**Kick-off: remote controlled inspection rover**

Our field crews inspect pipes, joists and insulation under houses and in culverts. Today someone crawls in. We want a small radio-controlled rover with a zoom camera, a thermal camera and lamps, built and repaired by ourselves. We need 30 a year.

**Getting in**
- It is lowered flat through floor hatches 450 x 450 mm.
- It then works under pipes and joists 210 mm above the ground, whatever the cameras are doing.
- One person carries it all day: 6 kg at most.

**Moving**
- It passes over stones 45 mm high, climbs 30 degrees and does at least 0.7 m/s on the level.
- It turns in its own length, also with 10 kg of tools or samples on top.
- Loss of signal must stop it. It needs a power switch that can be reached from outside.

**Seeing**
- The cameras look level, straight up, and at the ground 0.3 m ahead of the wheels.
- Both pictures reach the operator live, 50 m away through a timber floor.

**Running**
- Two hours of mixed driving and viewing per charge.
- It charges from the 12.6 V, 2 A chargers in our vans, which have a 5.5 x 2.5 mm barrel plug.

**Surviving**
- Mud, dust and splashes to IP54, in air from 0 to 40 °C. It is not submerged.
- A stuck rover is dragged out backwards by a tether at 150 N, or by hand at a grip that takes 135 N.
- Crews open it with hand tools to change a lead, a motor or the battery.

**Making it**

We have a general workshop with welding, turning, milling, sawing and printing. Local suppliers cover castings, mouldings, rubber goods, sheet metal, coatings and electronics assembly.

The designer's answer:

## What the crawl space sets

A 450 mm hatch, less 40 mm a side for hands, leaves 370 x 370 mm. At the limits, the rover weighs 6 kg and carries 10 kg, so 16 kg sets the drive loads:

- **Slope, empty:** 6 x 9.81 x sin 30° x 0.078 m / 4 = 0.57 N m a wheel.
- **Spot turn, laden, grip 0.8:** each wheel carries 39 N on average. The scrub needs 0.8 x 39 x 102/181 x 0.078 = 1.4 N m a wheel (102 is half the wheelbase, 181 the wheel's distance from the centre).
- **Spot turn on two wheels:** 78 N on each.

## Choices that shape it

| Choice | Option | Verdict |
|---|---|---|
| Steering | Steered front wheels | A 156 x 68 tyre turned 30° reaches 63 mm from its centre, not 34; the width becomes 424 mm |
| | Tracks | Stones jam between belt and wheel, and one thrown belt strands it |
| | **Four driven wheels, skid steer** | Turns on the spot; the price is scrub torque |
| Tyre | 120 mm | The belly lies 24 mm below the axle, so only 36 mm is left |
| | **156 mm** | Belly at 54 mm |
| Wheel support | On the gearmotor's shaft | 78 x 53 + 0.8 x 78 x 78 = 9 N m, or 180 MPa in an 8 mm shaft before its keyway |
| | **Own axle in two bearings** | The gearmotor only turns it |
| Camera head | Pan and tilt | A 30 mm tall pan servo under the head; 23 mm of height is spare |
| | **Tilt only** | The wheels do the panning |
| Body | Welded or moulded tub | A bent side means a new tub |
| | **Profile and bolted sheet** | Each side is replaced alone |

## A box as high as its rails

20 x 40 profile makes the inside 40 mm high. A 32 mm gearbox fits with 6 mm below and 2 mm above. The gearmotors lie in opposed pairs, with 26 mm between their cans. The box is 290 x 220 x 44 mm.

If the deck alone took 100 N at mid-span, it would see 100 x 270/4 / 116 mm³ = 58 MPa and sag 5 mm. Four pillars bring in the belly to share this. The rear panel is 3 mm thick, because the tether eye pulls at its middle.

## Wheels that carry themselves

A hollow steel hub runs in two 6801 bearings 22 mm apart. One sits in a motor plate inside the side cover, the other in a cap outside it. The outer one sees 78 x 47.5/22 + 0.8 x 78 x 78/22 = 390 N, against a static rating of about 800 N in stainless steel. A shaft seal outboard of both runs on a hardened, ground track, since grit would score a soft one.

The gearmotor gives 1.5 N m rated. The 5.6 A current limit sets the peak: (5.6 - 0.3) x 0.7 = 3.7 N m. The laden spot turn therefore averages just within the rating. But the load has to lie behind the head, which puts about 56 N on each rear wheel. Grip then caps that wheel's torque at 0.8 x 56 x 0.078 = 3.5 N m, still under the peak.

## A head that only nods

The servo rides inside the head and its output is fixed to the left upright. If the head, about 0.3 kg, balances 20 mm off the axis, it needs 0.06 N m; the servo holds 0.3 and stalls at 1. The head hangs in two flanged bearings, so the servo's spline carries no weight. The left one locates it. The right one can slide 0.5 mm on a hollow pivot, so a sagging deck cannot pinch the head.

The head's furthest points sweep 44 mm from the axis, which is 45 mm above the deck.

## Pack, board and radio

The chargers fix a three-cell lithium pack; 5 Ah gives 55 Wh. Radio, computer, cameras and lamps take about 10 W, which leaves 15 W of a 25 W average for driving and losses. Four motors at their limit draw 22 A, under the 30 A fuse. The radio takes two video inputs. Its two antennas sit high on sloping arms, clear of the metal box.

Bought: gearmotors, tyres, rims, servo, cameras, radio, computer, pack, bearings, shaft seals and connectors.

## Leads and leaks

The head's leads pass through the pivot's 7.6 mm liner, down inside the right upright and through a 15 x 9.8 mm slot in the deck. A slack turn in the head takes up the tilt. A loop below lets the deck lift 100 mm with its plugs in.

Foam strips 3 mm thick lie in 2.1 mm rebates, so deck and belly squeeze them 30%. Rubber edge seals close the long seams. Silicone beds only the joints that stay shut.

## What each piece is made of

Thirty a year suits cutting, turning and printing, without moulds.

| Pieces | Material | Process, and what it asks |
|---|---|---|
| Deck, belly, side covers, upright caps, head's back plate | 5052-H32, 2 mm | Laser, folds on the side covers only, powder coat; holes allow for the coat |
| Rear panel | 5052-H32, 3 mm | Laser, powder coat |
| Rails, uprights | 6063-T6 profile | Saw, mill, tap, anodise; screws use the cores and slots |
| Handle | 6061-T6 | Milled flat; rounded inside corners |
| Motor plates, bearing caps, stub axle | 6061-T6 | Turned; the motor plate's bore is true to its spigot |
| Hubs; pivot | Stainless 420; 303 | Turned; the hub's seal track hardened and ground |
| Head shell, cheeks, face plate, back cover, antenna arms, upright covers | ASA | Filament printing; one flat side for the bed |
| Bezel, seal frame, battery frame | PETG | Filament printing |
| Antenna blades, loom bush | PA12 | Powder printing; no supports under lugs and barbs |
| Edge seals; foam seals, pads and tyre filling | EPDM; foam | Cut from profile; cut from sheet |
| Lens window; boards | Acrylic; FR4 | Laser; etched and assembled |

## Building and opening it

The belly comes first, then the front rail, the finished rear end and the electronics. The side covers go on with their drives. The head is closed between its uprights, its plugs drop through the deck, and a slit bush closes round the loom. The deck is plugged in and shut; the wheels go on last, one nut each.

For service, eight screws free the deck. The battery has no hatch of its own: one opening fewer to seal, but a slower change.

## Check against the brief

| Target | Verdict |
|---|---|
| 450 x 450 mm hatch | Met: 363 long with the handle, 366 wide |
| 210 mm headroom | Met: 187 mm at the head's highest sweep |
| 6 kg | Met: 4.5 kg is the design mass; a tally of the pieces gives about 5.2 kg, to be weighed |
| 45 mm stones | Met on round tyres: 51 mm under the screw heads, and climbing the stone with one wheel at a time takes grip of about tan(65°/2) = 0.64, under the 0.8 assumed. Both rear wheels at once would need about 1.2, so the driver has to take a wide stone at an angle. Laden tyre and belly sag to be tested |
| 10 kg, turning on the spot | Met on even ground at grip 0.8, for short turns: 1.4 N m on average, and at most 3.5 of the 3.7 N m peak at the rear wheels. On uneven ground two wheels may carry it all and need twice the average, 2.8 N m; that and grippier floors are to be tested |
| 30° slope | Met empty at grip 0.8, with the nose-up limit raised: 0.57 N m of the 1.5 rated, and the slope needs grip of tan 30° = 0.58. Wet mud to be tested |
| 0.7 m/s | Met: 0.9 unloaded at 11.1 V, about 0.8 at 1 N m a wheel, and just over 0.7 on the level with the pack down to 9 V |
| Straight up; ground 0.3 m ahead | Met: 90° up. The line of sight clears the nose down to 24° below level, where it meets the ground 0.18 m ahead of the tyres |
| Live pictures at 50 m | To be tested |
| Two hours | 55/25 = 2.2 h; little margin, to be tested |
| Van chargers | Met: matching socket |
| Tether 150 N, grip 135 N | Met: panel 150 x 146/8 / 30 = 91 MPa with its ends held by the screws, against a yield of about 160; handle 135 x 96/4 / 288 = 11 MPa, against about 240 |
| IP54 | To be tested |
| 0 to 40 °C | To be tested. Behind a 2 ohm ballast the lamps would heat the face past 65 °C in air above about 25 °C (estimate), and the PETG bezel softens at about 70 °C. Behind 6.8 ohm they take 0.58 W, not 1.64. Of the 40 K rise, the cameras cause about 3 W / (10 W/m²K x 0.031 m²) = 10 K, so in 40 °C air the face reaches about 40 + 10 + 30 x 0.58/1.64 = 61 °C. The price is light: the LEDs get 40% of the current, and whether that suffices is to be tested too |
| Stop on lost signal | Missed on slopes: the controller brakes by shorting the motors, and there is no parking brake to hold the rover on a slope. Before release the controller has to feed the motors enough current to hold it there, also laden, which takes at most 16 x 9.81 x sin 30° x 0.078 / 4 = 1.5 N m a wheel, their rating. How it senses creep without encoders, yields to the tether, and keeps holding without overheating motors that it now rests after 5 s of stalling has to be worked out. It holds only while the pack lasts: the buyer has to be asked whether that is enough, and if not, it needs a parking brake. Stopping on the level to be tested |
| Outside switch | Met: rear button |
| Hand tools | Met: screws and plugs. A motor comes out with its side cover, whose silicone has to be cut and renewed |
| 30 a year | Met: no piece we make needs a mould; rails and edge seals are cut from extruded profile |

Weak spots, of which the first stays open until it has been tried on a ramp and the buyer has said whether loads may be kept to gentler slopes:

- With 10 kg behind the head, a 30° climb can tip the rover over backwards, so loads are for gentler slopes. The controller cuts forward drive above 15° nose-up, and the driver raises this to 50° only for empty runs. The rover's own centre of mass is about 90 mm up. A load centred 100 mm above the deck brings the common one to (6 x 90 + 10 x 198)/16 = 158 mm, 58 mm ahead of the rear axle, which tips at 20°; a 45 mm stone under the front wheels takes 13°. Taller loads tip sooner. Pulling away and braking at 15° are to be tried on the ramp.
- The head passes the deck by less than 1 mm, so a stone can wedge it. The servo's supply is cut after 1 s of excess current.
- The handle stands 3 mm behind the tyres, and the rover could end up standing on it after climbing a wall. Forward drive is cut above 50° nose-up.
- The motor screws leave only 0.8 mm to the bearing bores. They clamp; the spigot takes the shear.

The model doesn't yet have the one change still needed before release: the holding current on slopes.

design.py (build123d, millimetres) builds the pieces and their assembly, and ends with product, the parts list, where each made piece names the folder of its shop programs. Its other words: bodies: what moves as one, the first standing still; joins: how the copies of a body hold; joints: a tree, each at 0 in the pose drawn; holds_by: the pair that keeps a setting, or hand, or load; rolls: how it runs on the floor; cables: drawn only; order: each copy with the way it comes from, and how far; show: about six seconds of the product at work; along: threaded on before the wire is fixed; carries: the load of its use; yearly: how many are made in a year; spec: the ratings, loads, sizes and flows of such a product; drives: what moves each axis; tools: tool points with their payload. Part 1 of 3:

FILE: design.py
"""Underfloor inspection rover: four driven wheels and a tilting head with a zoom camera, a thermal camera and lamps."""

from math import acos, cos, radians, sin, sqrt, tan

from build123d import *
from build123d.topology.shape_core import SkipClean


SIDES = (-1, 1)  # the rover's right and left; its nose points to -y
CORNERS = [(sx, sy) for sx in SIDES for sy in SIDES]
UP, DOWN, AHEAD, ASTERN = (0, 0, 1), (0, 0, -1), (0, -1, 0), (0, 1, 0)
BOTTOM = (Align.CENTER, Align.CENTER, Align.MIN)
TOP = (Align.CENTER, Align.CENTER, Align.MAX)

# Screws
PITCH = {2: 0.4, 2.5: 0.45, 3: 0.5, 4: 0.7, 5: 0.8}
CLEAR = {2: 2.4, 2.5: 2.9, 3: 3.4, 4: 4.5, 5: 5.5}
TAPPING_D, TAPPING_L, TAPPING_SHORT, TAPPING_PILOT, TAPPING_CLEAR = 2.2, 8, 6.5, 1.8, 2.6
INSERT_L, INSERT_HOLE_DEPTH, WASHER_D, WASHER_T = 4, 6, 7, 1
CSK_D = 6.72  # ISO 10642 M3 head
LEAD_IN = 0.4

# 20 x 40 V-slot profile, slot 6
PROFILE_W, PROFILE_H, PROFILE_R, CORE_D, CORE_AT = 20, 40, 1.5, 4.2, 10
SLOT_LIP, SLOT_FLOOR, SLOT_SCORE = 1.8, 3.9, 0.3
SLOT = [(4.5, 10), (3.1, 8.7), (3.1, 8.2), (5.5, 8.2), (5.5, 6.6), (2.8, SLOT_FLOOR), (1.5 * SLOT_SCORE, SLOT_FLOOR)]  # half a slot, from its core's centre
CAVITY = [(8.2, 2.7), (6.2, 2.7), (2.8, 6.1)]  # a quarter of the middle cavity
CORE_THREAD = 13

# Wheels
TYRE_R, AXLE_Y, WHEEL_X = 78, 102, 149  # the soft lugs run 5 clear of the side covers
AXLE_Z = TYRE_R
TREAD_PITCHES, TREAD_STAGGER, BLOCK_ANGLE, LUG_ROOT_R = 13, 6, 13, 63
CARCASS = [(73, 0), (71.5, 18), (67, 28.5), (58, 32.6), (49, 30.8), (41.3, 25)]  # radius, half width
LINING = [(70.6, 0), (69.1, 17.6), (65.3, 26.8), (58, 30.2), (50, 28.6), (43, 22)]
MOULD_SEAM, WALL_RIB = 0.5, 0.7
CROWN = [(TYRE_R, 0), (76.3, 22), (71.7, 31.4), (LUG_ROOT_R - 1, 34)]
LADDER = [(1, 6.5), (14, 4.2), (26, 2.6), (37, 3.5), (37, -7), (26, -5.8), (14, -4.8), (1, -4.5)]  # along the axle, round the tyre
LADDER_POCKETS = [[(2.7, 4.6), (12.3, 2.9), (12.8, -3.2), (2.7, -2.9)], [(14.6, 2.6), (25, 1.2), (25.5, -4.2), (15, -3.3)], [(27.4, 1.2), (32.9, 1.7), (32.9, -5.1), (27.4, -4.4)]]
BLOCKS = [[(2, -1), (2, 2.5), (4, 2.5), (4, 4.2), (7.5, 4.2), (7.5, 2.5), (10.5, 2.5), (10.5, -3.8), (5, -3.8), (5, -1)],
          [(14, -1.8), (14, 2), (16.5, 2), (16.5, 3.4), (22, 3.4), (22, -4.6), (17.5, -4.6), (17.5, -1.8)],
          [(25.5, 1.8), (31, 1.8), (31, 0.4), (37, 0.4), (37, -5), (28, -5), (28, -3), (25.5, -3)]]
RIM_R, RIM_BEAD_R, RIM_LIP_R, RIM_W, RIM_LIP = 37.5, 39.3, 41.3, 54, 2
RIM_BOSS_D, RIM_WEB, RIM_SOCKET, SPOKES, SPOKE_W, SPOKE_H, SPOKE_SPREAD = 26, 5, 6, 6, 3, 8, 12
FOAM_R, FOAM_BORE_R, FOAM_T = 69.5, 38, 18  # two rings are as wide as the lining's crown
WHEEL_TURNS = (223, 0, 131, 149)

# Box
SHEET, BEND_R, BOX_W, BOX_L, FLANGE, SEAM = 2, 2, 220, 290, 20, 0.5
BOX_H = PROFILE_H + 2 * SHEET
BELLY_Z = 54
DECK_Z, MID_Z = BELLY_Z + BOX_H, BELLY_Z + BOX_H / 2
FLOOR_Z, CEILING_Z = BELLY_Z + SHEET, DECK_Z - SHEET
WALL_X, SEAM_X = BOX_W / 2 - SHEET, BOX_W / 2 - FLANGE
RAIL_Y, RAIL_END_R = (BOX_L - PROFILE_W) / 2, BEND_R + 1
RAIL_PLAY, RAIL_PLAY_L, RAIL_PLAY_R = 0.3, WALL_X - SEAM_X + SEAM, 5  # under each flange, room for the bend's tolerance, the coats and the silicone
CORNER_RAIL_L = 42
DECK_SCREW_X, FLANGE_SCREW_X, PANEL_SCREW_X = 80, 100, (73, 100)
PILLAR_X, PILLAR_Y, PILLAR_AF, PILLAR_THREAD = 74, 72, 7, 10
SEAL_L, SEAL_T, SEAL_IN, SEAL_OUT = BOX_L - 2 * PROFILE_W, 1.2, 7.5, 1.3
SEAL_GAP, SEAL_LIP, SEAL_SQUEEZE, SEAL_UNDER, SEAL_OVERLENGTH = 3.2, 0.5, 0.4, 6.5, 0.6  # a thin lip wipes the flange's edge
STRIP_T, STRIP_SQUEEZE, STRIP_X = 3, 0.9, SEAM_X + 3  # foam strips, whose ends lie under the flanges
REBATE_H, FRAME_X = STRIP_T - STRIP_SQUEEZE, WALL_X - CORNER_RAIL_L
HEAD_WINDOW_D, NUT_WINDOW = 8.6, (12, 7.6)  # in the seal frame
PANEL_T = 3
PANEL_Y = BOX_L / 2 + PANEL_T
HANDLE_SPAN, HANDLE_BAR, HANDLE_OUT, HANDLE_R, HANDLE_THREAD = 96, 12, 35, 3.2, 10
HANDLE_Z, BUTTON_Z, EYE_Z = DECK_Z - 10, DECK_Z - 15, DECK_Z - 35
BUTTON_D, BUTTON_HEAD, BUTTON_FACE, BUTTON_DEPTH, BUTTON_TAB, BUTTON_TRAVEL = 19, 22, 14.5, 30, 7, 2.5
EYE_R, EYE_WIRE, EYE_OUT, EYE_SHANK = 10, 3.5, 13, 10
JACK_X, JACK_Z = 30, DECK_Z - 31  # charge socket for a 5.5 x 2.5 barrel plug
JACK_PIN, JACK_MOUTH, JACK_FLANGE, JACK_FLANGE_H, JACK_NECK, JACK_FLATS, JACK_LEN, JACK_DEEP = 2.45, 6.3, 13.8, 2, 12, 11, 14, 10
JACK_PANEL, JACK_NUT, JACK_NUT_H, JACK_TAGS, JACK_TAG = 2, 14, 4.3, [[0, 0], [0, -4], [0, 4]], [2.2, 0.4, 4.5]
CAP_RING_D, CAP_RING_T, CAP_STRAP_W, CAP_TAB, CAP_TAB_ANGLE = 15, 1, 4, 8, 35

# Wheel drive, measured from the gearbox's face outward
GEARBOX_D, GEARBOX_L, CAN_D, CAN_L, BOSS_D, BOSS_H, MOTOR_PCD, MOTOR_THREAD = 32, 36, 29, 47, 21, 2, 26, 6
SHAFT_D, SHAFT_L, TERMINAL_AT, TERMINAL_L = 8, 16, 9, 5
KEY_W, KEY_L, KEY_AT, KEY_PROUD, KEYWAY_DEPTH, KEYWAY_L = 2, 10, 9.5, 0.8, 1, 13  # key DIN 6885 A 2 x 2 x 10
AXLE_D, AXLE_RACE_D, AXLE_BEARING_D, AXLE_BEARING_W, AXLE_SHOULDER_D = 12, 15, 21, 5, 19  # bearings 6801
HOUSING_W, PLATE_T, CAP_T, CAP_SHOULDER, END_FLOAT = 25, 12, 21, 1, 0.1
TRACK_D, TRACK_L, TRACK_LEAD_IN, LIP_SEAL_D, LIP_SEAL_W = 15, 7, 20, 21, 4  # shaft seal 15 x 21 x 4, which goes on over a 20 degree cone
PLATE_SEAT_D, CAP_SEAT_D, SPIGOT_D, SPIGOT_HOLE = AXLE_BEARING_D - 0.01, AXLE_BEARING_D + 0.01, AXLE_BEARING_D - 0.03, AXLE_BEARING_D + 0.3  # M7, H7, f7
MOTOR_X, CAP_AT = WALL_X - PLATE_T, PLATE_T + SHEET
LIP_SEAL_AT = CAP_AT + CAP_T - LIP_SEAL_W
SHOULDER_AT = LIP_SEAL_AT - CAP_SHOULDER
AXLE_BEARINGS_AT = (3, SHOULDER_AT - AXLE_BEARING_W)
SPIGOT_H = AXLE_BEARINGS_AT[1] - END_FLOAT - PLATE_T
CIRCLIP_T, CIRCLIP_GROOVE_D, CIRCLIP_GROOVE_W, CIRCLIP_LUG, CIRCLIP_BACK = 1, 11.5, 1.1, 3.3, 1.8  # circlip DIN 471 12 x 1
CIRCLIP_AT = AXLE_BEARINGS_AT[1] - CIRCLIP_GROOVE_W
HUB_AT, HUB_D, HUB_SHOULDER_D, HUB_AF, HUB_HEX, STUD_D, STUD_L, RELIEF_D, RELIEF_W = 2.6, 14, 13.8, 17, 8, 12, 15, 10.4, 2  # 17 mm wheel hexagon, M12 x 1
HUB_BORE_L, HUB_CORE_D, HUB_WEB, KEYWAY_RELIEF_D, KEYWAY_RELIEF_AT = 15, SHAFT_D - 0.2, (31, 36), 3, 16.5
HUB_JOURNAL_D, HUB_SLIDE_D = AXLE_D + 0.005, AXLE_D - 0.02  # k5 under the outer bearing only; the rest slides through both
HUB_SEAT, HEX_BEVEL = WHEEL_X - RIM_WEB / 2 - MOTOR_X, (2, 1.2)
WHEEL_NUT_H, WHEEL_NUT_FLANGE = STUD_L - RIM_WEB, (22, 1.5)

# Uprights
POST_X, POST_Y, POST_H, PIVOT_H = 62, -45, 75, 45
POST_IN, POST_OUT, PIVOT_Z = POST_X - PROFILE_W / 2, POST_X + PROFILE_W / 2, DECK_Z + PIVOT_H
COVER_EDGE, COVER_T, COVER_BEVEL, COVER_FLOOR, COVER_LOW, COVER_HIGH = 3, 6.5, 11, 3, 15, 68
PIVOT_D, PIVOT_BORE, PIVOT_SHOULDER_D, PIVOT_FLANGE_D, PIVOT_FLANGE, PIVOT_SCREW_RISE = 10, 8.3, 12, 34, 2, 7
PIVOT_SPIGOT_D, PIVOT_SPIGOT_L, JOURNAL_D, PIVOT_MOUTH, PIVOT_FLOAT = PIVOT_D - 0.1, 4, PIVOT_D - 0.02, 0.2, 0.5  # the bearing slides on the journal
LINER_BORE, LINER_PROUD, LINER_FLARE, LINER_SLIT = 7.6, 0.5, 0.35, 0.8
STUB_D, STUB_T, STUB_PILOT_D, STUB_SHOULDER_D, STUB_SPIGOT_L, STUB_PLAY, STUB_FLOAT = 25, 2.5, 8, 13.8, 0.8, 0.02, 0.2
STUB_HOLE_D, STUB_COUNTERBORE = 2.2, (4.4, 2)
HORN_D, HORN_T, HORN_HUB_D, HORN_L, HORN_PCD, HORN_THREAD, HORN_SPLINE_L, HORN_WEB, HORN_RECESS_D, HORN_GRIP = 14, 4, 7.5, 6, 8, 3.4, 2.7, 0.8, 4.4, 0.01  # round servo horn, 21 teeth
BEARING_D, BEARING_W, BEARING_RACE_D, BEARING_FLANGE_D, BEARING_FLANGE = 19, 5, 13, 21, 1  # bearing F6800
HORN_BEARING_BORE, HORN_BEARING_D, HORN_BEARING_W, HORN_RACE_D, HORN_FLANGE_D, HORN_FLANGE = 12, 18, 4, 14.2, 19.5, 0.8  # bearing F6701
COAX_D, COAX_PLUG_D, COAX_HOLE, COAX_BORE, GROMMET_LIP, GROMMET_SKIN = 1.4, 3.6, 6, 4.5, 1.2, 0.6  # the MMCX plug passes the bore
LOOM_HOLE = (15, 9.8)  # it passes the micro-USB plug, 11 x 7, and the 8-way plug end on
BUSH_PLAY, BUSH_WALL, BUSH_FLANGE, BUSH_BARB, BUSH_SLIT = 0.15, 0.9, (19, 1.5), (0.55, 2, 2), 3.6  # the barb's reach, width and height; it is narrow, to pass the slot's round end
BUSH_CATCH = SHEET + 0.4  # room for the deck's coats, and for the barbs to spring out
LOOM_D, LOOM_CLIP_Y, LOOM_CLIP_BASE, LOOM_CLIP_AXIS = 7.2, -10, (19, 19, 1.2), 5
COIL_X, COIL_R, COIL_CLIP_Z = -32.6, 8.3, 6  # the loom's slack turn inside the head

# Antenna arms: y runs down the slope from the foot's front edge, z up from the underside
ARM_X, ARM_Y, ARM_SLOPE, ARM_W, ARM_L, ARM_H, ARM_FOOT, ARM_WALL = 65.5, 35, 40, 31, 91, 22.3, 21, 2.5
ARM_REACH = ARM_Y - POST_Y - PROFILE_H / 2
ARM_SCREWS_AT, ARM_SCREW_Z = (-20.5, -51), 6.5
FOOT_T, FOOT_SCREW_X, FOOT_SCREW_Y, ARM_POST_WALL, ARM_POST_SCREW_H = 7, 9, 8, 3, 61
ROOT_W, ROOT_D, ROOT_AT, ROOT_BAY, ROOT_DEPTH = 14, 6, (19.3, 7), 21, 7.6
BLADE_T, BLADE_TAIL, BLADE_CREASE, BLADE_FACET, BLADE_WAIST, BLADE_WAIST_AT = 5.4, 7, [(-12, -9), (12, 7)], 11, 2, (-63, -20)
BLADE_LINE, BLADE_GROOVE = [(12, -ARM_L), (-1, -82.5), (-2, -79), (-2, -52), (-5, -34), (-12, -12.5), (-11.5, -9.5)], 0.8
BLADE_CORNER, BLADE_EDGE, ARM_EDGE = 3, 1, 0.6
LUG_W, LUG_L, ANTENNA = 6, 7, (12, 70, 1)
ANTENNA_Y = -45

# Head: z is the line of sight, y is up, the origin is on the tilt axis
TILT = 50  # above level
HEAD_W, HEAD_H, HEAD_BACK, FACE_AT, HEAD_WALL, HEAD_SIDE, HEAD_RIM = 96, 60, -26, 30, 2, 2.5, 1.5
GASKET_T, GASKET_WEB = 1.5, 1.5  # foam, squeezed to a washer's thickness
CHEEK_T, CHEEK_SCREW_Y, CHEEK_SCREW_Z = 2, 24, 19
SHELL_BACK, SHELL_FRONT = HEAD_BACK + WASHER_T, FACE_AT - WASHER_T
CHEEK_X, SHELL_L = HEAD_W / 2 - CHEEK_T, SHELL_FRONT - SHELL_BACK
RIB_X, RIB_Y, FACE_BOSS_R, FACE_BOSS_L = 26, 20.5, 4.3, 8
FACE_T, FACE_EDGE, FACE_FLAT, FACE_SCREW_X, FACE_SCREW_Y, FACE_FLOOR = 7, 1, (88, 42), 37, 21.6, 3.5
FACE_Z, FACE_CORNER_R, FACE_BLEND_R = FACE_AT + FACE_T, 3.5, 2
BACK_SCREW_X, BACK_SCREW_Y, BACK_COVER_T = 30, 24, 2.6
LENS_X, LENS_OPEN, LENS_WINDOW, LENS_WINDOW_T, LENS_BORE = -10, 25.5, 29, 2, 26
THERMAL_X, THERMAL_OPEN, THERMAL_WINDOW, THERMAL_WINDOW_T, THERMAL_BORE = 19, 13, 21, 0.5, 17.5
BEZEL_T, BEZEL_LENS_R, BEZEL_THERMAL_R, BEZEL_EAR_R, BEZEL_BLEND_R, BEZEL_EDGE_R = 2.5, 16.8, 11.8, 3.3, 3, 0.8
BEZEL_EARS, BEZEL_WAIST = [(-25, 14.5), (29, 11.3)], (5, 10.5)
BEZEL_SCREWS = [(x, s * y) for x, y in (*BEZEL_EARS, BEZEL_WAIST) for s in SIDES]
LED_X, LED_PITCH, LED_HOLE, LED_RECESS = 37.3, 10.7, 6.1, (9.6, 31, 0.6)
PCB_T, LAMP_BOARD, LAMP_WIRE_X, LAMP_WIRE_Y = 1.6, (10.6, 33.4), 2.5, 14.7
CAMERA_W, CAMERA_FRONT, CAMERA_SCREW, CAMERA_THREAD = 30, 20, 11, 5
CAMERA_PLUG, CAMERA_PLUGS_Z, THERMAL_PLUG, THERMAL_PLUG_AT = (14, 4, 4), (-10, -3), (5, 3, 5), (-5, 4)  # slim enough to pass the pivot's liner
CARRIER, CARRIER_SCREW_Y = (22, 30), 12
SERVO_ANGLE, SERVO_L, SERVO_W, SERVO_UP, SERVO_DOWN = 41, 22.8, 12.2, 6.8, 15.9
SERVO_EARS, SERVO_EAR_T, SERVO_HOLES, SERVO_BOSS, SPLINE_D, SPLINE_H, SPLINE_TEETH, SPLINE_DEPTH = 32.3, 2.5, (-19.2, 8.6), 4, 4.8, 3, 21, 0.3
BEARING_BOSS_D, BEARING_GRIP, SERVO_POST, SERVO_POST_MORE = 24, 0.04, 4.5, 1.5
BEARING_BOSS_H, HORN_BOSS_H = BEARING_W - BEARING_FLANGE, HORN_BEARING_W - HORN_FLANGE
HORN_X = HEAD_W / 2 - HORN_BOSS_H - STUB_FLOAT  # the horn's face
SERVO_X = HORN_X - HORN_L + HORN_SPLINE_L - SPLINE_H - SERVO_BOSS - SERVO_UP  # the underside of the servo's ears
SERVO_POST_H, HORN_SEAT_DEPTH = HEAD_W / 2 - SERVO_X - SERVO_EAR_T, HORN_BOSS_H + HORN_T - 1.2

# Electrics in the box
STANDOFF_D, STANDOFF_L, COMPUTER_STANDOFF_L, STANDOFF_THREAD, STANDOFF_HEAD = 4.2, 8, 16, 4, (4.29, 0.9)
BOARD_Z, COMPUTER_Z = BELLY_Z + STANDOFF_L, BELLY_Z + COMPUTER_STANDOFF_L
BOARD, BOARD_Y = (136, 70), -49
BOARD_SCREWS = [(-63, -30), (0, -30), (63, -30), (-63, 30), (-12, 30), (63, 30)]
BATTERY, BATTERY_Y, BATTERY_PLAY, PAD_T, PAD_FITTED, STRAP_W, STRAP_T = (132, 44, 26), 53, 2, 3, 2.2, 25, 1.5
CLAMP_H, CLAMP_WALL, CLAMP_BAR, CLAMP_SCREW_X, CLAMP_SCREW_Y = 10.4, 2, 5.5, 22, 28.5
PAD_L = (BATTERY[0] - STRAP_W) / 2 - 4
ROW_Y = 5
RADIO, RADIO_X, RADIO_SCREWS = (30, 79, 15), -43.5, (24, 70)
RADIO_SUPPLY, RADIO_ANTENNAS, RADIO_INPUTS, HDMI_PLUG, HDMI_PLUG_Z = (-6, 8), [(6, 28), (6, 17)], 13, (10, 10, 13), 4.5
COMPUTER, COMPUTER_X, COMPUTER_SCREWS = (30, 65, 1.4), 49.5, (23, 58)  # Raspberry Pi Zero format
COMPUTER_SUPPLY, COMPUTER_HDMI, COMPUTER_USB, SIDE_PLUG_L, SIDE_PLUG_Z = (11.5, 17.8), 20.1, -8.9, 20, 3
XH_PITCH, XH_H, XH_MATED, VH_PITCH, VH_H, VH_MATED = 2.5, 7, 9.8, 3.96, 9.4, 16.5
XT60_PITCH, XT60_PINS_BACK, XT60_SECTION, XT60_DEPTH, XT60_GRIP_L, PLUG_GRIP = 7.2, 8.5, (15.5, 8.2), 8, 10, 0.04
# The main board's sockets: x and y on the board. Their pins lie along y. No two XH sockets have the same number of ways, so no plug fits a wrong one.
MOTOR_SOCKETS = [(s * 10.5, y) for s in SIDES for y in (-25, -8.5)]
BUTTON_SOCKET, RADIO_SOCKET, COMPUTER_SOCKET, BATTERY_SOCKET, CHARGE_SOCKET, HEAD_SOCKET = (0, 27), (-41, 26), (17, 27), (60, 6), (35, 6), (-39, -14)
XH_SOCKETS = {2: CHARGE_SOCKET, 3: COMPUTER_SOCKET, 4: BUTTON_SOCKET, 5: RADIO_SOCKET, 8: HEAD_SOCKET}


def facing(at, way, across=None):
    """A place whose z points the given way."""
    return Location(Plane(origin=at, z_dir=way, x_dir=across))


def grid(width, length, at=(0, 0)):
    return [(at[0] + sx * width / 2, at[1] + sy * length / 2) for sx, sy in CORNERS]


def outline(*points):
    """A face with these corners."""
    face = Face(Wire.make_polygon(points))
    return face if face.normal_at().Z > 0 else -face


def turned(*points):
    """The half section of a round piece, from (radius, z) corners."""
    return Plane.XZ * outline(*points)


def slope(y, z):
    """A point behind and above an arm's foot, in the arm's own y and z."""
    a = radians(ARM_SLOPE)
    return y * cos(a) - z * sin(a), y * sin(a) + z * cos(a)


HEAD = Pos(0, POST_Y, PIVOT_Z) * Rot(90 - TILT, 0, 0)
SERVO = facing((SERVO_X, 0, 0), (1, 0, 0), (0, sin(radians(SERVO_ANGLE)), -cos(radians(SERVO_ANGLE))))
ARM_SEAT = Rot(ARM_SLOPE, 0, 0)  # the deck's axes, seen from an arm
ARMS = [Pos(s * ARM_X, ARM_Y, DECK_Z) * Rot(-ARM_SLOPE, 0, 0) for s in SIDES]
DRIVES = [facing((sx * MOTOR_X, sy * AXLE_Y, AXLE_Z), (sx, 0, 0), ASTERN) for sx, sy in CORNERS]
SHAFTS = [drive * Rot(0, 0, turn) for drive, turn in zip(DRIVES, WHEEL_TURNS)]
MAIN_BOARD = Pos(0, BOARD_Y, BOARD_Z)
RADIO_SEAT, COMPUTER_SEAT = Pos(RADIO_X, ROW_Y, FLOOR_Z) * Rot(0, 0, 90), Pos(COMPUTER_X, ROW_Y, COMPUTER_Z) * Rot(0, 0, 90)
MOTOR_SCREWS = grid(MOTOR_PCD / sqrt(2), MOTOR_PCD / sqrt(2))
FACE_SCREWS, BACK_SCREWS = grid(2 * FACE_SCREW_X, 2 * FACE_SCREW_Y), grid(2 * BACK_SCREW_X, 2 * BACK_SCREW_Y)
CHEEK_SCREWS, CAMERA_SCREWS = grid(2 * CHEEK_SCREW_Z, 2 * CHEEK_SCREW_Y), grid(2 * CAMERA_SCREW, 2 * CAMERA_SCREW, (LENS_X, 0))
LEDS = [(s * LED_X, k * LED_PITCH) for s in SIDES for k in (-1, 0, 1)]
INNER_SCREWS = grid(2 * LED_X, LED_PITCH) + [(THERMAL_X, s * CARRIER_SCREW_Y) for s in SIDES]
DECK_SCREWS, PILLARS = grid(2 * DECK_SCREW_X, 2 * RAIL_Y), grid(2 * PILLAR_X, 2 * PILLAR_Y)
PANEL_HOLES = [hole for x in PANEL_SCREW_X for hole in grid(2 * x, 2 * CORE_AT)]
POST_SCREWS = grid(2 * POST_X, 2 * CORE_AT, (0, POST_Y))
FOOT_SCREWS = [(s * ARM_X + k * FOOT_SCREW_X, ARM_Y + FOOT_SCREW_Y) for s, k in CORNERS]
CLAMP_SCREWS = grid(2 * CLAMP_SCREW_X, 2 * CLAMP_SCREW_Y, (0, BATTERY_Y))
BOARD_POSTS = [(x, y + BOARD_Y) for x, y in BOARD_SCREWS]
RADIO_FIXINGS, COMPUTER_POSTS = grid(*RADIO_SCREWS[::-1], (RADIO_X, ROW_Y)), grid(*COMPUTER_SCREWS[::-1], (COMPUTER_X, ROW_Y))
PIVOT_SCREWS = [(s * CORE_AT, s * PIVOT_SCREW_RISE) for s in SIDES]
HORN_SCREWS = grid(HORN_PCD / sqrt(2), HORN_PCD / sqrt(2))
COVER_SCREWS = [(3, -CORE_AT, COVER_LOW), (3, CORE_AT, COVER_LOW), (2.5, 0, COVER_HIGH)]  # thread, across, up


# ---------------------------------------------------------------- box

def profile_section():
    half_slot = SLOT + [(0, SLOT_FLOOR - SLOT_SCORE)] + [(-t, d) for t, d in reversed(SLOT)]
    half_cavity = CAVITY + [(-u, v) for u, v in reversed(CAVITY)]
    with BuildSketch() as section:
        RectangleRounded(PROFILE_W, PROFILE_H, PROFILE_R)
        for s in SIDES:
            with Locations((0, s * CORE_AT)):
                Circle(CORE_D / 2, mode=Mode.SUBTRACT)
                for turn in (90, -90, 90 - 90 * s):
                    add(outline(*half_slot), rotation=turn, mode=Mode.SUBTRACT)
        add(outline(*half_cavity, *[(-u, -v) for u, v in half_cavity]), mode=Mode.SUBTRACT)
    return section.sketch


def rail(length, ends):
    """A length of profile along x, with a rebate for a foam strip along both edges of its inner face, +y.
    The given ends are tapped, eased to slide into a side cover, and rounded to lie in its bends."""
    with BuildPart() as part:
        with BuildSketch(Plane.YZ):
            add(profile_section())
            with Locations(*[(PROFILE_W / 2, s * PROFILE_H / 2) for s in SIDES]):
                Rectangle(2 * STRIP_T, 2 * REBATE_H, mode=Mode.SUBTRACT)
        extrude(amount=length / 2, both=True)
        with BuildSketch(Plane.XZ) as side:
            Rectangle(length, PROFILE_H)
            with Locations(*[(s * length / 2, k * (PROFILE_H / 2 - RAIL_PLAY + RAIL_PLAY_R)) for s in ends for k in SIDES]):
                SlotCenterToCenter(2 * RAIL_PLAY_L, 2 * RAIL_PLAY_R, mode=Mode.SUBTRACT)
            fillet([v for v in side.vertices() if any(abs(v.X - s * length / 2) < 0.01 for s in ends)], RAIL_END_R)
        extrude(amount=PROFILE_W, both=True, mode=Mode.INTERSECT)
        with Locations(*[facing((s * length / 2, 0, k * CORE_AT), (s, 0, 0)) for s in ends for k in SIDES]):
            Cylinder(2.5, CORE_THREAD, align=TOP, mode=Mode.SUBTRACT)
    return part.part


def make_front_rail():
    return rail(2 * WALL_X, SIDES)


def make_corner_rail():
    return rail(CORNER_RAIL_L, (1,))


def lid(holes):
    """Deck or belly: a sheet between the side covers' flanges, set back along the edge seals."""
    with BuildPart() as part:
        with BuildSketch():
            Rectangle(2 * (SEAM_X - SEAM), BOX_L)
            with GridLocations(2 * SEAM_X, 0, 2, 1):
                Rectangle(2 * SEAL_GAP, SEAL_L, mode=Mode.SUBTRACT)
            for d, places in [(CLEAR[5], DECK_SCREWS), (CLEAR[4], PILLARS), *holes]:
                with Locations(*places):
                    Circle(d / 2, mode=Mode.SUBTRACT)
        extrude(amount=SHEET)
    return part.part


def make_deck():
    with BuildPart() as part:
        add(lid([(CLEAR[5], POST_SCREWS), (CLEAR[3], FOOT_SCREWS), (COAX_HOLE, [(s * ARM_X, ARM_Y + FOOT_SCREW_Y) for s in SIDES])]))
        with BuildSketch(Pos(-POST_X, POST_Y)):
            SlotOverall(*LOOM_HOLE)  # under the upright's cavity
        extrude(amount=SHEET, mode=Mode.SUBTRACT)
    return part.part


def make_belly():
    return lid([(STANDOFF_D, BOARD_POSTS + CLAMP_SCREWS + COMPUTER_POSTS), (CLEAR[2.5], RADIO_FIXINGS)])


def side_cover_holes():
    """The holes in a side cover's web: x is the height above its middle. Each motor plate's spigot has one, with a notch for each motor screw."""
    with BuildSketch() as holes:
        with Locations(*grid(2 * CORE_AT, 2 * RAIL_Y)):
            Circle(CLEAR[5] / 2)
        with Locations(*[(AXLE_Z - MID_Z, s * AXLE_Y) for s in SIDES]):
            Circle(SPIGOT_HOLE / 2)
            with PolarLocations(0, 2, 45, 180):
                SlotCenterToCenter(MOTOR_PCD, CLEAR[3])
    return holes.sketch


def make_side_cover():
    """A channel along y: the web's outer face is z = 0, the flanges point to +z, x is its height."""
    with BuildPart() as part:
        with BuildSketch(Plane.XZ) as section:
            Rectangle(BOX_H, FLANGE, align=(Align.CENTER, Align.MIN))
            fillet(section.vertices().group_by(Axis.Y)[0], BEND_R + SHEET)
            with Locations((0, SHEET + FLANGE)):
                RectangleRounded(PROFILE_H, 2 * FLANGE, BEND_R, mode=Mode.SUBTRACT)
        extrude(amount=BOX_L / 2, both=True)
        extrude(side_cover_holes(), amount=SHEET, dir=UP, mode=Mode.SUBTRACT)
        with Locations(*[facing((0, s * RAIL_Y, BOX_W / 2 - FLANGE_SCREW_X), (1, 0, 0)) for s in SIDES]):
            Cylinder(CLEAR[5] / 2, BOX_H, mode=Mode.SUBTRACT)
    return part.part


def jack_hole():
    with BuildSketch() as section:
        Circle(JACK_NECK / 2 + 0.2)
        Rectangle(2 * JACK_NECK, JACK_FLATS + 0.4, mode=Mode.INTERSECT)
    return section.sketch


def make_rear_panel():
    """Its x is the rover's, its y is up, and its z points into the box."""
    with BuildPart() as part:
        with BuildSketch():
            RectangleRounded(BOX_W, BOX_H, BEND_R + SHEET)
            with Locations(*PANEL_HOLES):
                Circle(CLEAR[5] / 2, mode=Mode.SUBTRACT)
            with Locations(*[(s * HANDLE_SPAN / 2, HANDLE_Z - MID_Z) for s in SIDES], (0, EYE_Z - MID_Z)):
                Circle(CLEAR[4] / 2, mode=Mode.SUBTRACT)
            with Locations((0, BUTTON_Z - MID_Z)):
                Circle(BUTTON_D / 2 + 0.15, mode=Mode.SUBTRACT)  # 19 mm panel button
            with Locations((JACK_X, JACK_Z - MID_Z)):
                add(jack_hole(), mode=Mode.SUBTRACT)  # M12 barrel socket, whose flats keep it from turning
        extrude(amount=PANEL_T)
    return part.part


def edge_seal_section():
    """It grips the sheet's edge, wipes the flange's edge with a lip and laps over it: x from the seam outward, y from the sheet's outer face."""
    under, web, tip = -SHEET - SEAL_T, SEAL_T - SEAL_GAP, -SHEET / 2
    lip = [(SEAL_SQUEEZE + under - tip, under), (SEAL_SQUEEZE, tip), (SEAL_SQUEEZE - SEAL_LIP, tip + SEAL_LIP), (web, tip + 2 * SEAL_LIP + web - SEAL_SQUEEZE)]
    return [(-SEAL_IN, 0), (-SEAL_GAP, 0), (-SEAL_GAP, -SHEET), (-SEAL_UNDER, -SHEET), (-SEAL_UNDER, under), *lip, (web, 0),
            (SEAL_OUT, 0), (SEAL_OUT, SEAL_T - 0.4), (SEAL_OUT - 0.4, SEAL_T), (0.4 - SEAL_IN, SEAL_T), (-SEAL_IN, SEAL_T - 0.4)]


def make_edge_seal():
    with BuildPart() as part:
        extrude(outline(*edge_seal_section()), amount=(SEAL_L + SEAL_OVERLENGTH) / 2, both=True)
    return part.part


def make_front_seal():
    """A foam strip in a rebate of the front rail, standing proud so that deck or belly squeezes it"""
    with BuildPart() as part:
        with BuildSketch():
            Rectangle(2 * STRIP_X, STRIP_T)
        extrude(amount=STRIP_T)
    return part.part


def make_end_seal():
    """The same at the rear: in the corner rails' rebates and round the seal frame. The rear panel's inner face is y = 0"""
    with BuildPart() as part:
        with BuildSketch():
            with Locations((0, -PROFILE_W)):
                Rectangle(2 * STRIP_X, STRIP_T, align=(Align.CENTER, Align.MIN))
                Rectangle(2 * FRAME_X, PROFILE_W, align=(Align.CENTER, Align.MIN))
                Rectangle(2 * (FRAME_X - STRIP_T), PROFILE_W - STRIP_T, align=(Align.CENTER, Align.MIN), mode=Mode.SUBTRACT)
        extrude(amount=STRIP_T)
    return part.part


def make_seal_frame():
    """Its edges carry the end seals from rebate to rebate, and its wings shut the corner rails' inner ends.
    The nuts of button and socket clamp it to the rear panel, whose axes it shares"""
    height = PROFILE_H - 2 * REBATE_H
    with BuildPart() as part:
        with BuildSketch():
            Rectangle(2 * FRAME_X, height)
            with Locations(*[(s * HANDLE_SPAN / 2, HANDLE_Z - MID_Z) for s in SIDES]):
                Circle(HEAD_WINDOW_D / 2, mode=Mode.SUBTRACT)
            with Locations((0, EYE_Z - MID_Z)):
                RectangleRounded(*NUT_WINDOW, 1, mode=Mode.SUBTRACT)
            with Locations((0, BUTTON_Z - MID_Z)):
                Circle(BUTTON_D / 2 + 0.2, mode=Mode.SUBTRACT)
            with Locations((JACK_X, JACK_Z - MID_Z)):
                add(jack_hole(), mode=Mode.SUBTRACT)
        extrude(amount=STRIP_T)
        with GridLocations(2 * FRAME_X - STRIP_T, 0, 2, 1):
            Box(STRIP_T, height, PROFILE_W, align=BOTTOM)
    return part.part


def make_handle():
    """Its feet stand on y = 0."""
    with BuildPart() as part:
        with BuildSketch():
            Rectangle(HANDLE_SPAN + HANDLE_BAR, HANDLE_OUT, align=(Align.CENTER, Align.MIN))
            RectangleRounded(HANDLE_SPAN - HANDLE_BAR, 2 * (HANDLE_OUT - HANDLE_BAR), HANDLE_R, mode=Mode.SUBTRACT)  # round inside corners
        extrude(amount=HANDLE_BAR / 2, both=True)
        with Locations(*[facing((s * HANDLE_SPAN / 2, 0, 0), AHEAD) for s in SIDES]):
            Cylinder(2, HANDLE_THREAD, align=TOP, mode=Mode.SUBTRACT)
            Cylinder((4 - PITCH[4]) / 2, HANDLE_THREAD + 3, align=TOP, mode=Mode.SUBTRACT)
    return part.part


def make_battery_pad():
    with BuildPart() as part:
        with BuildSketch():
            RectangleRounded(PAD_L, BATTERY[1] - 4, 3)
        extrude(amount=PAD_T)
    return part.part


def make_battery_clamp():
    """A low frame round the pack, with room for its tolerance and swelling; the strap passes under the bars between its posts"""
    length, width = BATTERY[0] + 2 * BATTERY_PLAY, BATTERY[1] + 2 * BATTERY_PLAY
    posts = grid(2 * CLAMP_SCREW_X, 2 * CLAMP_SCREW_Y)
    with BuildPart() as part:
        with BuildSketch():
            RectangleRounded(length + 2 * CLAMP_WALL, width + 2 * CLAMP_WALL, 3)
            Rectangle(2 * CLAMP_SCREW_X, width + 2 * CLAMP_BAR)
            with Locations(*posts):
                Circle(4)
            RectangleRounded(length, width, 1, mode=Mode.SUBTRACT)
        extrude(amount=CLAMP_H)
        Box(STRAP_W + 1, 2 * width, STRAP_T + 0.5, align=BOTTOM, mode=Mode.SUBTRACT)
        with Locations(*posts):
            Cylinder(CLEAR[3] / 2, CLAMP_H, align=BOTTOM, mode=Mode.SUBTRACT)
            Cylinder(STANDOFF_D / 2 + 0.25, STANDOFF_L - SHEET + 0.4, align=BOTTOM, mode=Mode.SUBTRACT)
            Cone(STANDOFF_D / 2 + 0.85, STANDOFF_D / 2 + 0.25, 0.6, align=BOTTOM, mode=Mode.SUBTRACT)
    return part.part


def make_battery_strap():
    """Closed round the frame's bars and the pack, which it draws onto its pads"""
    wall, top = BATTERY[1] / 2 + BATTERY_PLAY + CLAMP_BAR, PAD_FITTED + BATTERY[2]
    half = [(wall, STRAP_T + 0.5), (wall, CLAMP_H), (BATTERY[1] / 2, top)]
    inside = outline(*half, *[(-y, z) for y, z in reversed(half)])
    with BuildPart() as part:
        with BuildSketch(Plane.YZ):
            add(inside)
            offset(amount=STRAP_T)
            add(inside, mode=Mode.SUBTRACT)
        extrude(amount=STRAP_W / 2, both=True)
    return part.part


def make_main_board():
    with BuildPart() as part:
        with BuildSketch():
            RectangleRounded(*BOARD, 3)
            with Locations(*BOARD_SCREWS):
                Circle(1.6, mode=Mode.SUBTRACT)
            with Locations(*MOTOR_SOCKETS), GridLocations(0, VH_PITCH, 1, 2):
                Circle(0.85, mode=Mode.SUBTRACT)
            with Locations((BATTERY_SOCKET[0] - XT60_PINS_BACK, BATTERY_SOCKET[1])), GridLocations(0, XT60_PITCH, 1, 2):
                Circle(1.35, mode=Mode.SUBTRACT)
        extrude(amount=PCB_T)
    return part.part


# ---------------------------------------------------------------- wheel drive

def housing(length):
    """A length of square bar, with the motor screws' holes."""
    with BuildPart() as part:
        Box(HOUSING_W, HOUSING_W, length, align=BOTTOM)
        with Locations(*MOTOR_SCREWS):
            Cylinder(CLEAR[3] / 2, length, align=BOTTOM, mode=Mode.SUBTRACT)
    return part.part


def housing_bore(d, depth):
    """A seat with its lead-in and shoulder, as radius and depth."""
    return [(d / 2 + LEAD_IN, 0), (d / 2, LEAD_IN), (d / 2, depth), (AXLE_SHOULDER_D / 2, depth)]


PLATE_BORE = housing_bore(PLATE_SEAT_D, AXLE_BEARINGS_AT[0] + AXLE_BEARING_W)
CAP_BORE, CAP_SEAL_BORE = housing_bore(CAP_SEAT_D, SHOULDER_AT - CAP_AT), housing_bore(LIP_SEAL_D, LIP_SEAL_W)


def make_motor_plate():
    """One bore holds the gearbox's pilot and the inner wheel bearing. Its spigot passes the side cover, centres the cap and shuts the outer bearing in"""
    top = PLATE_T + SPIGOT_H
    with BuildPart() as part:
        add(housing(PLATE_T))
        Cylinder(SPIGOT_D / 2, top, align=BOTTOM)
        chamfer(part.edges().group_by(Axis.Z)[-1], LEAD_IN)
        revolve(turned((0, 0), *PLATE_BORE, (AXLE_SHOULDER_D / 2, top), (0, top)), Axis.Z, mode=Mode.SUBTRACT)
    return part.part


def make_bearing_cap():
    """Outside the side cover, it holds the outer wheel bearing behind its shoulder, and the shaft seal in front of it"""
    with BuildPart() as part:
        add(housing(CAP_T))
        revolve(turned((0, 0), *CAP_BORE, *[(r, CAP_T - depth) for r, depth in reversed(CAP_SEAL_BORE)], (0, CAP_T)), Axis.Z, mode=Mode.SUBTRACT)
    return part.part


def hub_journal():
    """From the inner end along the bearings' seats and the seal's track, as radius and z, without the circlip's groove."""
    slide, seat, shoulder, track = HUB_SLIDE_D / 2, HUB_JOURNAL_D / 2, HUB_SHOULDER_D / 2, TRACK_D / 2
    cone = (track - shoulder) / tan(radians(TRACK_LEAD_IN))
    return [(slide - LEAD_IN, HUB_AT), (slide, HUB_AT + LEAD_IN), (slide, CIRCLIP_AT), (seat, AXLE_BEARINGS_AT[1]), (seat, SHOULDER_AT),
            (shoulder, SHOULDER_AT), (track, SHOULDER_AT + cone), (track, SHOULDER_AT + TRACK_L)]


def hub_neck():
    """From the seal's track up to the hexagon."""
    r, flat, z = HUB_D / 2, HUB_AF / 2, HUB_SEAT - HUB_HEX
    return [(r, SHOULDER_AT + TRACK_L), (r, z), (flat, z), (flat + HEX_BEVEL[0], z + HEX_BEVEL[1])]


def hub_stud():
    """From the stud's end down to the hexagon, without the thread's relief."""
    r, flat, end = STUD_D / 2, HUB_AF / 2, HUB_SEAT + STUD_L
    return [(r - 2 * LEAD_IN, end), (r, end - 2 * LEAD_IN), (r, HUB_SEAT), (flat, HUB_SEAT), (flat + HEX_BEVEL[0], HUB_SEAT - HEX_BEVEL[1])]


def make_hub():
    """The wheel's steel axle, hollow on both sides of a web. A shoulder and a circlip hold the outer bearing, and the seal's track is hardened and ground.
    The gearmotor's key only turns it; the rim takes its hexagon and M12 x 1 nut"""
    end, bore, core, floor = HUB_SEAT + STUD_L, SHAFT_D / 2, HUB_CORE_D / 2, HUB_AT + HUB_BORE_L
    with BuildPart() as part:
        with BuildSketch():
            RegularPolygon(HUB_AF / 2, 6, major_radius=False)
        extrude(amount=end)
        revolve(turned(*hub_journal(), *hub_neck(), *reversed(hub_stud()), (core + LEAD_IN, end), (core, end - LEAD_IN), (core, HUB_WEB[1]), (0, HUB_WEB[1]),
                       (0, HUB_WEB[0]), (core, HUB_WEB[0]), (core, floor), (bore, floor), (bore, HUB_AT + LEAD_IN), (bore + LEAD_IN, HUB_AT)), Axis.Z, mode=Mode.INTERSECT)
        for z, d, width in ((HUB_SEAT, RELIEF_D, RELIEF_W), (CIRCLIP_AT, CIRCLIP_GROOVE_D, CIRCLIP_GROOVE_W)):
            with BuildSketch(Plane.XY.offset(z)):
                Circle(HUB_D / 2)
                Circle(d / 2, mode=Mode.SUBTRACT)
            extrude(amount=width, mode=Mode.SUBTRACT)
        with Locations((0, 0, HUB_AT)):
            Box(bore + KEYWAY_DEPTH, KEY_W, KEYWAY_L, align=(Align.MIN, Align.CENTER, Align.MIN), mode=Mode.SUBTRACT)
        with Locations(facing((0, 0, KEYWAY_RELIEF_AT), (1, 0, 0))):
            Cylinder(KEYWAY_RELIEF_D / 2, AXLE_D, align=BOTTOM, mode=Mode.SUBTRACT)  # the slotting tool and its chip run out here
    return part.part


def make_circlip():
    r = CIRCLIP_GROOVE_D / 2
    with BuildPart() as part:
        with BuildSketch():
            with Locations((0, 0.2 * CIRCLIP_BACK)):
                Circle(r + 0.8 * CIRCLIP_BACK)
            Rectangle(3 * CIRCLIP_LUG, 2 * r, align=(Align.CENTER, Align.MAX))  # lugs
            Circle(r + CIRCLIP_LUG, mode=Mode.INTERSECT)
            Circle(r, mode=Mode.SUBTRACT)
            Rectangle(CIRCLIP_LUG, 2 * r, align=(Align.CENTER, Align.MAX), mode=Mode.SUBTRACT)
            with Locations((0, -r - 0.8)), GridLocations(2 * CIRCLIP_LUG, 0, 2, 1):
                Circle(0.85, mode=Mode.SUBTRACT)  # for the pliers
        extrude(amount=CIRCLIP_T)
    return part.part


def tyre_section(outer, inner):
    """Half a section between two chains of arcs, which run from the crown to one side."""
    with BuildSketch(Plane.XZ) as section:
        with BuildLine():
            for chain in (outer, inner):
                TangentArc(*chain[:2], tangent=(0, 1))
                for k in range(1, len(chain) - 2, 2):
                    ThreePointArc(*chain[k:k + 3])
            for k in (0, -1):
                Line(outer[k], inner[k])
        make_face()
    return section.sketch


def tread_pitch():
    """One pitch of one half of the tyre: a ladder lug and a row of blocks on the carcass."""
    pitch, start = 360 / TREAD_PITCHES, Rot(0, 0, -1.5 * BLOCK_ANGLE)
    skin = [((a + c) / 2, (b + d) / 2) for (a, b), (c, d) in zip(CARCASS[:4], LINING)]
    root = Plane((LUG_ROOT_R, 0, 0), x_dir=UP, z_dir=(1, 0, 0))
    bead = turned(CARCASS[-1], (RIM_BEAD_R, CARCASS[-1][1]), (RIM_BEAD_R, LINING[-1][1]), LINING[-1])
    seam = turned((skin[0][0], 0), (CARCASS[0][0] + MOULD_SEAM, 0), (CARCASS[0][0] + MOULD_SEAM, MOULD_SEAM / 2), (skin[0][0], MOULD_SEAM))
    (r, z), half = CARCASS[4], WALL_RIB
    rib = turned((r - 2 * half, z - 2 * half), (r + 2 * half, z - half), (r + half / 2, z + half), (r - half / 2, z + half))  # round the side wall
    with BuildPart() as part:
        with BuildSketch(root):
            add(outline(*LADDER))
            add([outline(*pocket) for pocket in LADDER_POCKETS], mode=Mode.SUBTRACT)
        extrude(amount=TYRE_R - LUG_ROOT_R + 1)
        with BuildSketch(Plane(Rot(0, 0, -BLOCK_ANGLE) * root.location)):
            add([outline(*block) for block in BLOCKS])
        extrude(amount=TYRE_R - LUG_ROOT_R + 1)
        revolve(start * tyre_section(CROWN, skin), Axis.Z, pitch, mode=Mode.INTERSECT)
        revolve(start * tyre_section(CARCASS, LINING), Axis.Z, pitch)
        revolve(start * bead, Axis.Z, pitch)
        revolve(start * seam, Axis.Z, pitch)
        revolve(start * rib, Axis.Z, pitch)
    return part.solid()

def make_tyre():
    pitch = tread_pitch()
    halves = (Rot(0, 0, 0), Rot(0, 0, -TREAD_STAGGER) * Rot(180, 0, 0))
    first, *others = [Rot(0, 0, k * 360 / TREAD_PITCHES) * half * pitch for half in halves for k in range(TREAD_PITCHES)]
    with SkipClean():
        return first.fuse(*others, glue=True)


def make_foam_ring():
    """Two of them fill a tyre: closed-cell foam, firm enough for the payload"""
    with BuildPart() as part:
        with BuildSketch():
            Circle(FOAM_R)
            Circle(FOAM_BORE_R, mode=Mode.SUBTRACT)
        extrude(amount=FOAM_T)
    return part.part


def make_rim():
    half = [(RIM_R, RIM_W / 2 - 1), (RIM_R + 1, RIM_W / 2), (RIM_LIP_R - 0.3, RIM_W / 2), (RIM_LIP_R - 0.3, RIM_W / 2 - RIM_LIP), (RIM_BEAD_R, RIM_W / 2 - RIM_LIP)]
    with BuildPart() as part:
        revolve(turned(*half, *[(r, -z) for r, z in reversed(half)]), Axis.Z)
        with BuildSketch(Plane.XY.offset(RIM_WEB / 2)):
            for s in SIDES:
                with PolarLocations(RIM_BOSS_D / 2 - 3, SPOKES, s * 10):
                    with Locations(Rot(0, 0, s * SPOKE_SPREAD)):
                        Rectangle(RIM_R - RIM_BOSS_D / 2 + 4, SPOKE_W, align=(Align.MIN, Align.CENTER))
        extrude(amount=-SPOKE_H)
        with Locations((0, 0, RIM_WEB / 2)):
            Cylinder(RIM_BOSS_D / 2, RIM_WEB + RIM_SOCKET, align=TOP)
        with BuildSketch(Plane.XY.offset(-RIM_WEB / 2)):
            RegularPolygon(HUB_AF / 2 + 0.1, 6, major_radius=False)
        extrude(amount=-RIM_SOCKET, mode=Mode.SUBTRACT)
        Cylinder(STUD_D / 2 + 0.1, RIM_WEB, mode=Mode.SUBTRACT)
    return part.part


def make_gearbox():
    with BuildPart() as part:
        Cylinder(GEARBOX_D / 2, GEARBOX_L, align=TOP)
        chamfer(part.edges().filter_by(GeomType.CIRCLE), 0.4)
        with BuildSketch(Plane.XY.offset(-8), Plane.XY.offset(3 - GEARBOX_L)):
            Circle(GEARBOX_D / 2)
            Circle(GEARBOX_D / 2 - 0.4, mode=Mode.SUBTRACT)
        extrude(amount=0.5, mode=Mode.SUBTRACT)  # joints of bearing cover, ring gear and motor flange
        Cylinder(BOSS_D / 2 - 0.02, BOSS_H, align=BOTTOM)
        with Locations(*MOTOR_SCREWS):
            Cylinder(1.5, MOTOR_THREAD, align=TOP, mode=Mode.SUBTRACT)
        Cylinder(SHAFT_D / 2 + 0.03, 24, mode=Mode.SUBTRACT)
    return part.part


def make_motor():
    with BuildPart() as part:
        with Locations((0, 0, -GEARBOX_L)):
            Cylinder(CAN_D / 2, CAN_L, align=TOP)
        fillet(part.edges().group_by(Axis.Z)[0], 1)
        with Locations((0, 0, -GEARBOX_L - CAN_L)):
            Cylinder(4.5, 2, align=TOP)  # rear bearing
            with GridLocations(2 * TERMINAL_AT, 0, 2, 1):
                Box(0.5, 2.8, TERMINAL_L, align=TOP)
    return part.part


def make_motor_shaft():
    with BuildPart() as part:
        with Locations((0, 0, SHAFT_L)):
            Cylinder(SHAFT_D / 2 - 0.01, SHAFT_L + 12, align=TOP)
        chamfer(part.edges().group_by(Axis.Z)[-1], 0.4)
        with BuildSketch(Plane.YZ):
            with Locations((0, KEY_AT)):
                SlotOverall(KEY_L, KEY_W - 0.02, rotation=90)
        extrude(amount=SHAFT_D / 2 + KEY_PROUD)  # its key
    return part.part


def make_shaft_seal():
    """Its back lies on z = 0; its main lip faces the splash, and grease lies between the two."""
    r, out, w = TRACK_D / 2, LIP_SEAL_D / 2, LIP_SEAL_W
    with BuildPart() as part:
        revolve(turned((r + 1, 0), (out - 0.3, 0), (out, 0.5), (out, w), (out - 0.9, w), (out - 0.9, 1), (r + 1.3, 1), (r + 0.8, w - 0.3), (r, w - 0.8), (r + 0.5, w / 2), (r, 1)), Axis.Z)
    return part.part


def make_wheel_nut():
    flange_d, flange_t = WHEEL_NUT_FLANGE
    with BuildPart() as part:
        add(make_nut(STUD_D, HUB_AF, WHEEL_NUT_H))
        add(make_ring(STUD_D, flange_d, flange_t))  # serrated underneath
    return part.part


# ---------------------------------------------------------------- uprights and antennas

def post(holes):
    """An upright, tapped at both ends, with holes from its inner side as (diameter, y, depth), level with the tilt axis."""
    with BuildPart() as part:
        extrude(profile_section(), amount=POST_H)
        with Locations(*[(0, s * CORE_AT, z) for s in SIDES for z in (0, POST_H - CORE_THREAD)]):
            Cylinder(2.5, CORE_THREAD, align=BOTTOM, mode=Mode.SUBTRACT)
        for d, y, depth in holes:
            with Locations(facing((-PROFILE_W / 2, y, PIVOT_H), (1, 0, 0))):
                Cylinder(d / 2, depth, align=BOTTOM, mode=Mode.SUBTRACT)
        with Locations(facing((0, 0, COVER_HIGH), (1, 0, 0))):
            Cylinder(2.5 / 2, PROFILE_W / 2, align=BOTTOM, mode=Mode.SUBTRACT)  # tapped M2.5 for the cover's upper screw
    return part.part


PIVOT_POST_HOLES = [(PIVOT_D, 0, PROFILE_W / 2)]
SERVO_POST_HOLES = [(STUB_PILOT_D, 0, PROFILE_W / 2), *[(CLEAR[2], s * CORE_AT, PROFILE_W) for s in SIDES]]  # the stub axle's screws pass through the cores


def make_pivot_upright():
    return post(PIVOT_POST_HOLES)


def make_servo_upright():
    return post(SERVO_POST_HOLES)


def make_upright_cap():
    with BuildPart() as part:
        with BuildSketch():
            RectangleRounded(PROFILE_W, PROFILE_H, 1)
            with GridLocations(0, 2 * CORE_AT, 1, 2):
                Circle(CLEAR[5] / 2, mode=Mode.SUBTRACT)
        extrude(amount=SHEET)
    return part.part


def arch(r):
    spring = POST_H - PROFILE_H / 2
    with BuildSketch() as sketch:
        with BuildLine():
            Polyline((-r, spring), (-r, 0), (r, 0), (r, spring))
            ThreePointArc((r, spring), (0, spring + r), (-r, spring))
        make_face()
    return sketch.face()


def make_upright_cover():
    """It lies on z = 0, with y up from the deck."""
    with BuildPart() as part:
        extrude(arch(PROFILE_H / 2), amount=COVER_EDGE, dir=UP)
        loft([Pos(0, 0, COVER_EDGE) * arch(PROFILE_H / 2), Pos(0, 0, COVER_T) * arch(PROFILE_H / 2 - COVER_BEVEL)], ruled=True)
        for d, x, y in COVER_SCREWS:
            with Locations((x, y, COVER_T)):
                CounterBoreHole(CLEAR[d] / 2, 3.1, COVER_T - COVER_FLOOR)
    return part.part


PIVOT_BEARING_AT = POST_IN - HEAD_W / 2 - BEARING_FLANGE
PIVOT_SHOULDER, PIVOT_L = PIVOT_BEARING_AT - PIVOT_FLOAT, PIVOT_BEARING_AT + BEARING_W + 0.8


def pivot_face():
    """From the journal's end out to the flange's rim, as radius and z."""
    r, shoulder = JOURNAL_D / 2, PIVOT_SHOULDER_D / 2
    return [(r - LEAD_IN, PIVOT_L), (r, PIVOT_L - LEAD_IN), (r, PIVOT_SHOULDER), (shoulder, PIVOT_SHOULDER), (shoulder, PIVOT_FLANGE), (PIVOT_FLANGE_D / 2, PIVOT_FLANGE)]


def make_pivot():
    """The hollow journal that the head's cables pass through. Its flange lies on z = 0"""
    bore, spigot = PIVOT_BORE / 2, PIVOT_SPIGOT_D / 2
    with BuildPart() as part:
        revolve(turned(*pivot_face(), (PIVOT_FLANGE_D / 2, 0), (spigot, 0), (spigot, LEAD_IN - PIVOT_SPIGOT_L), (spigot - LEAD_IN, -PIVOT_SPIGOT_L),
                       (bore + PIVOT_MOUTH, -PIVOT_SPIGOT_L), (bore, PIVOT_MOUTH - PIVOT_SPIGOT_L), (bore, PIVOT_L - PIVOT_MOUTH), (bore + PIVOT_MOUTH, PIVOT_L)), Axis.Z)
        with Locations(*[(x, y, PIVOT_FLANGE) for x, y in PIVOT_SCREWS]):
            CounterSinkHole(CLEAR[3] / 2, CSK_D / 2, counter_sink_angle=90)
    return part.part


def make_cable_bush():
    """The pivot's liner: slit, so that it curls up to go in, and its flared ends spring out behind the mouths"""
    bore, outside, start, end = LINER_BORE / 2, PIVOT_BORE / 2, -PIVOT_SPIGOT_L, PIVOT_L
    with BuildPart() as part:
        revolve(turned((bore, start), (bore + LINER_FLARE, start - LINER_PROUD), (outside + LINER_FLARE, start - LINER_PROUD), (outside, start),
                       (outside, end), (outside + LINER_FLARE, end + LINER_PROUD), (bore + LINER_FLARE, end + LINER_PROUD), (bore, end)), Axis.Z)
        Box(LINER_SLIT, PIVOT_D, 4 * PIVOT_L, align=(Align.CENTER, Align.MIN, Align.CENTER), mode=Mode.SUBTRACT)
    return part.part


def make_loom_bush():
    """It goes on from under the deck, z = 0, after the plugs have passed: the leads enter by its slit, which also lets it close up
    until its two barbs catch in the upright's cavity. Its ears lie clear of the upright's screws"""
    length, width = [size - 2 * BUSH_PLAY for size in LOOM_HOLE]
    (flange_l, flange_t), (reach, barb_w, barb_h), end, catch = BUSH_FLANGE, BUSH_BARB, length / 2, BUSH_CATCH
    with BuildPart() as part:
        with BuildSketch():
            SlotOverall(length, width)
        extrude(amount=catch + barb_h)
        with Locations((0, 0, SHEET - 0.2)), GridLocations(0, barb_w + width, 1, 2):
            Box(2 * length, width, 2 * barb_h, align=BOTTOM, mode=Mode.SUBTRACT)
        with BuildSketch(Plane.XZ.offset(-barb_w / 2)):
            add(outline((0, catch), (end + reach, catch), (end + reach, catch + 0.3), (end - 0.2, catch + barb_h), (0, catch + barb_h)))
            mirror(about=Plane.YZ)
        extrude(amount=barb_w)
        with BuildSketch():
            RectangleRounded(flange_l, width, 2)
        extrude(amount=-flange_t)
        with BuildSketch():
            SlotOverall(length - 2 * BUSH_WALL, width - 2 * BUSH_WALL)
            Rectangle(BUSH_SLIT, width, align=(Align.CENTER, Align.MAX))
        extrude(amount=catch + barb_h, both=True, mode=Mode.SUBTRACT)
    return part.part
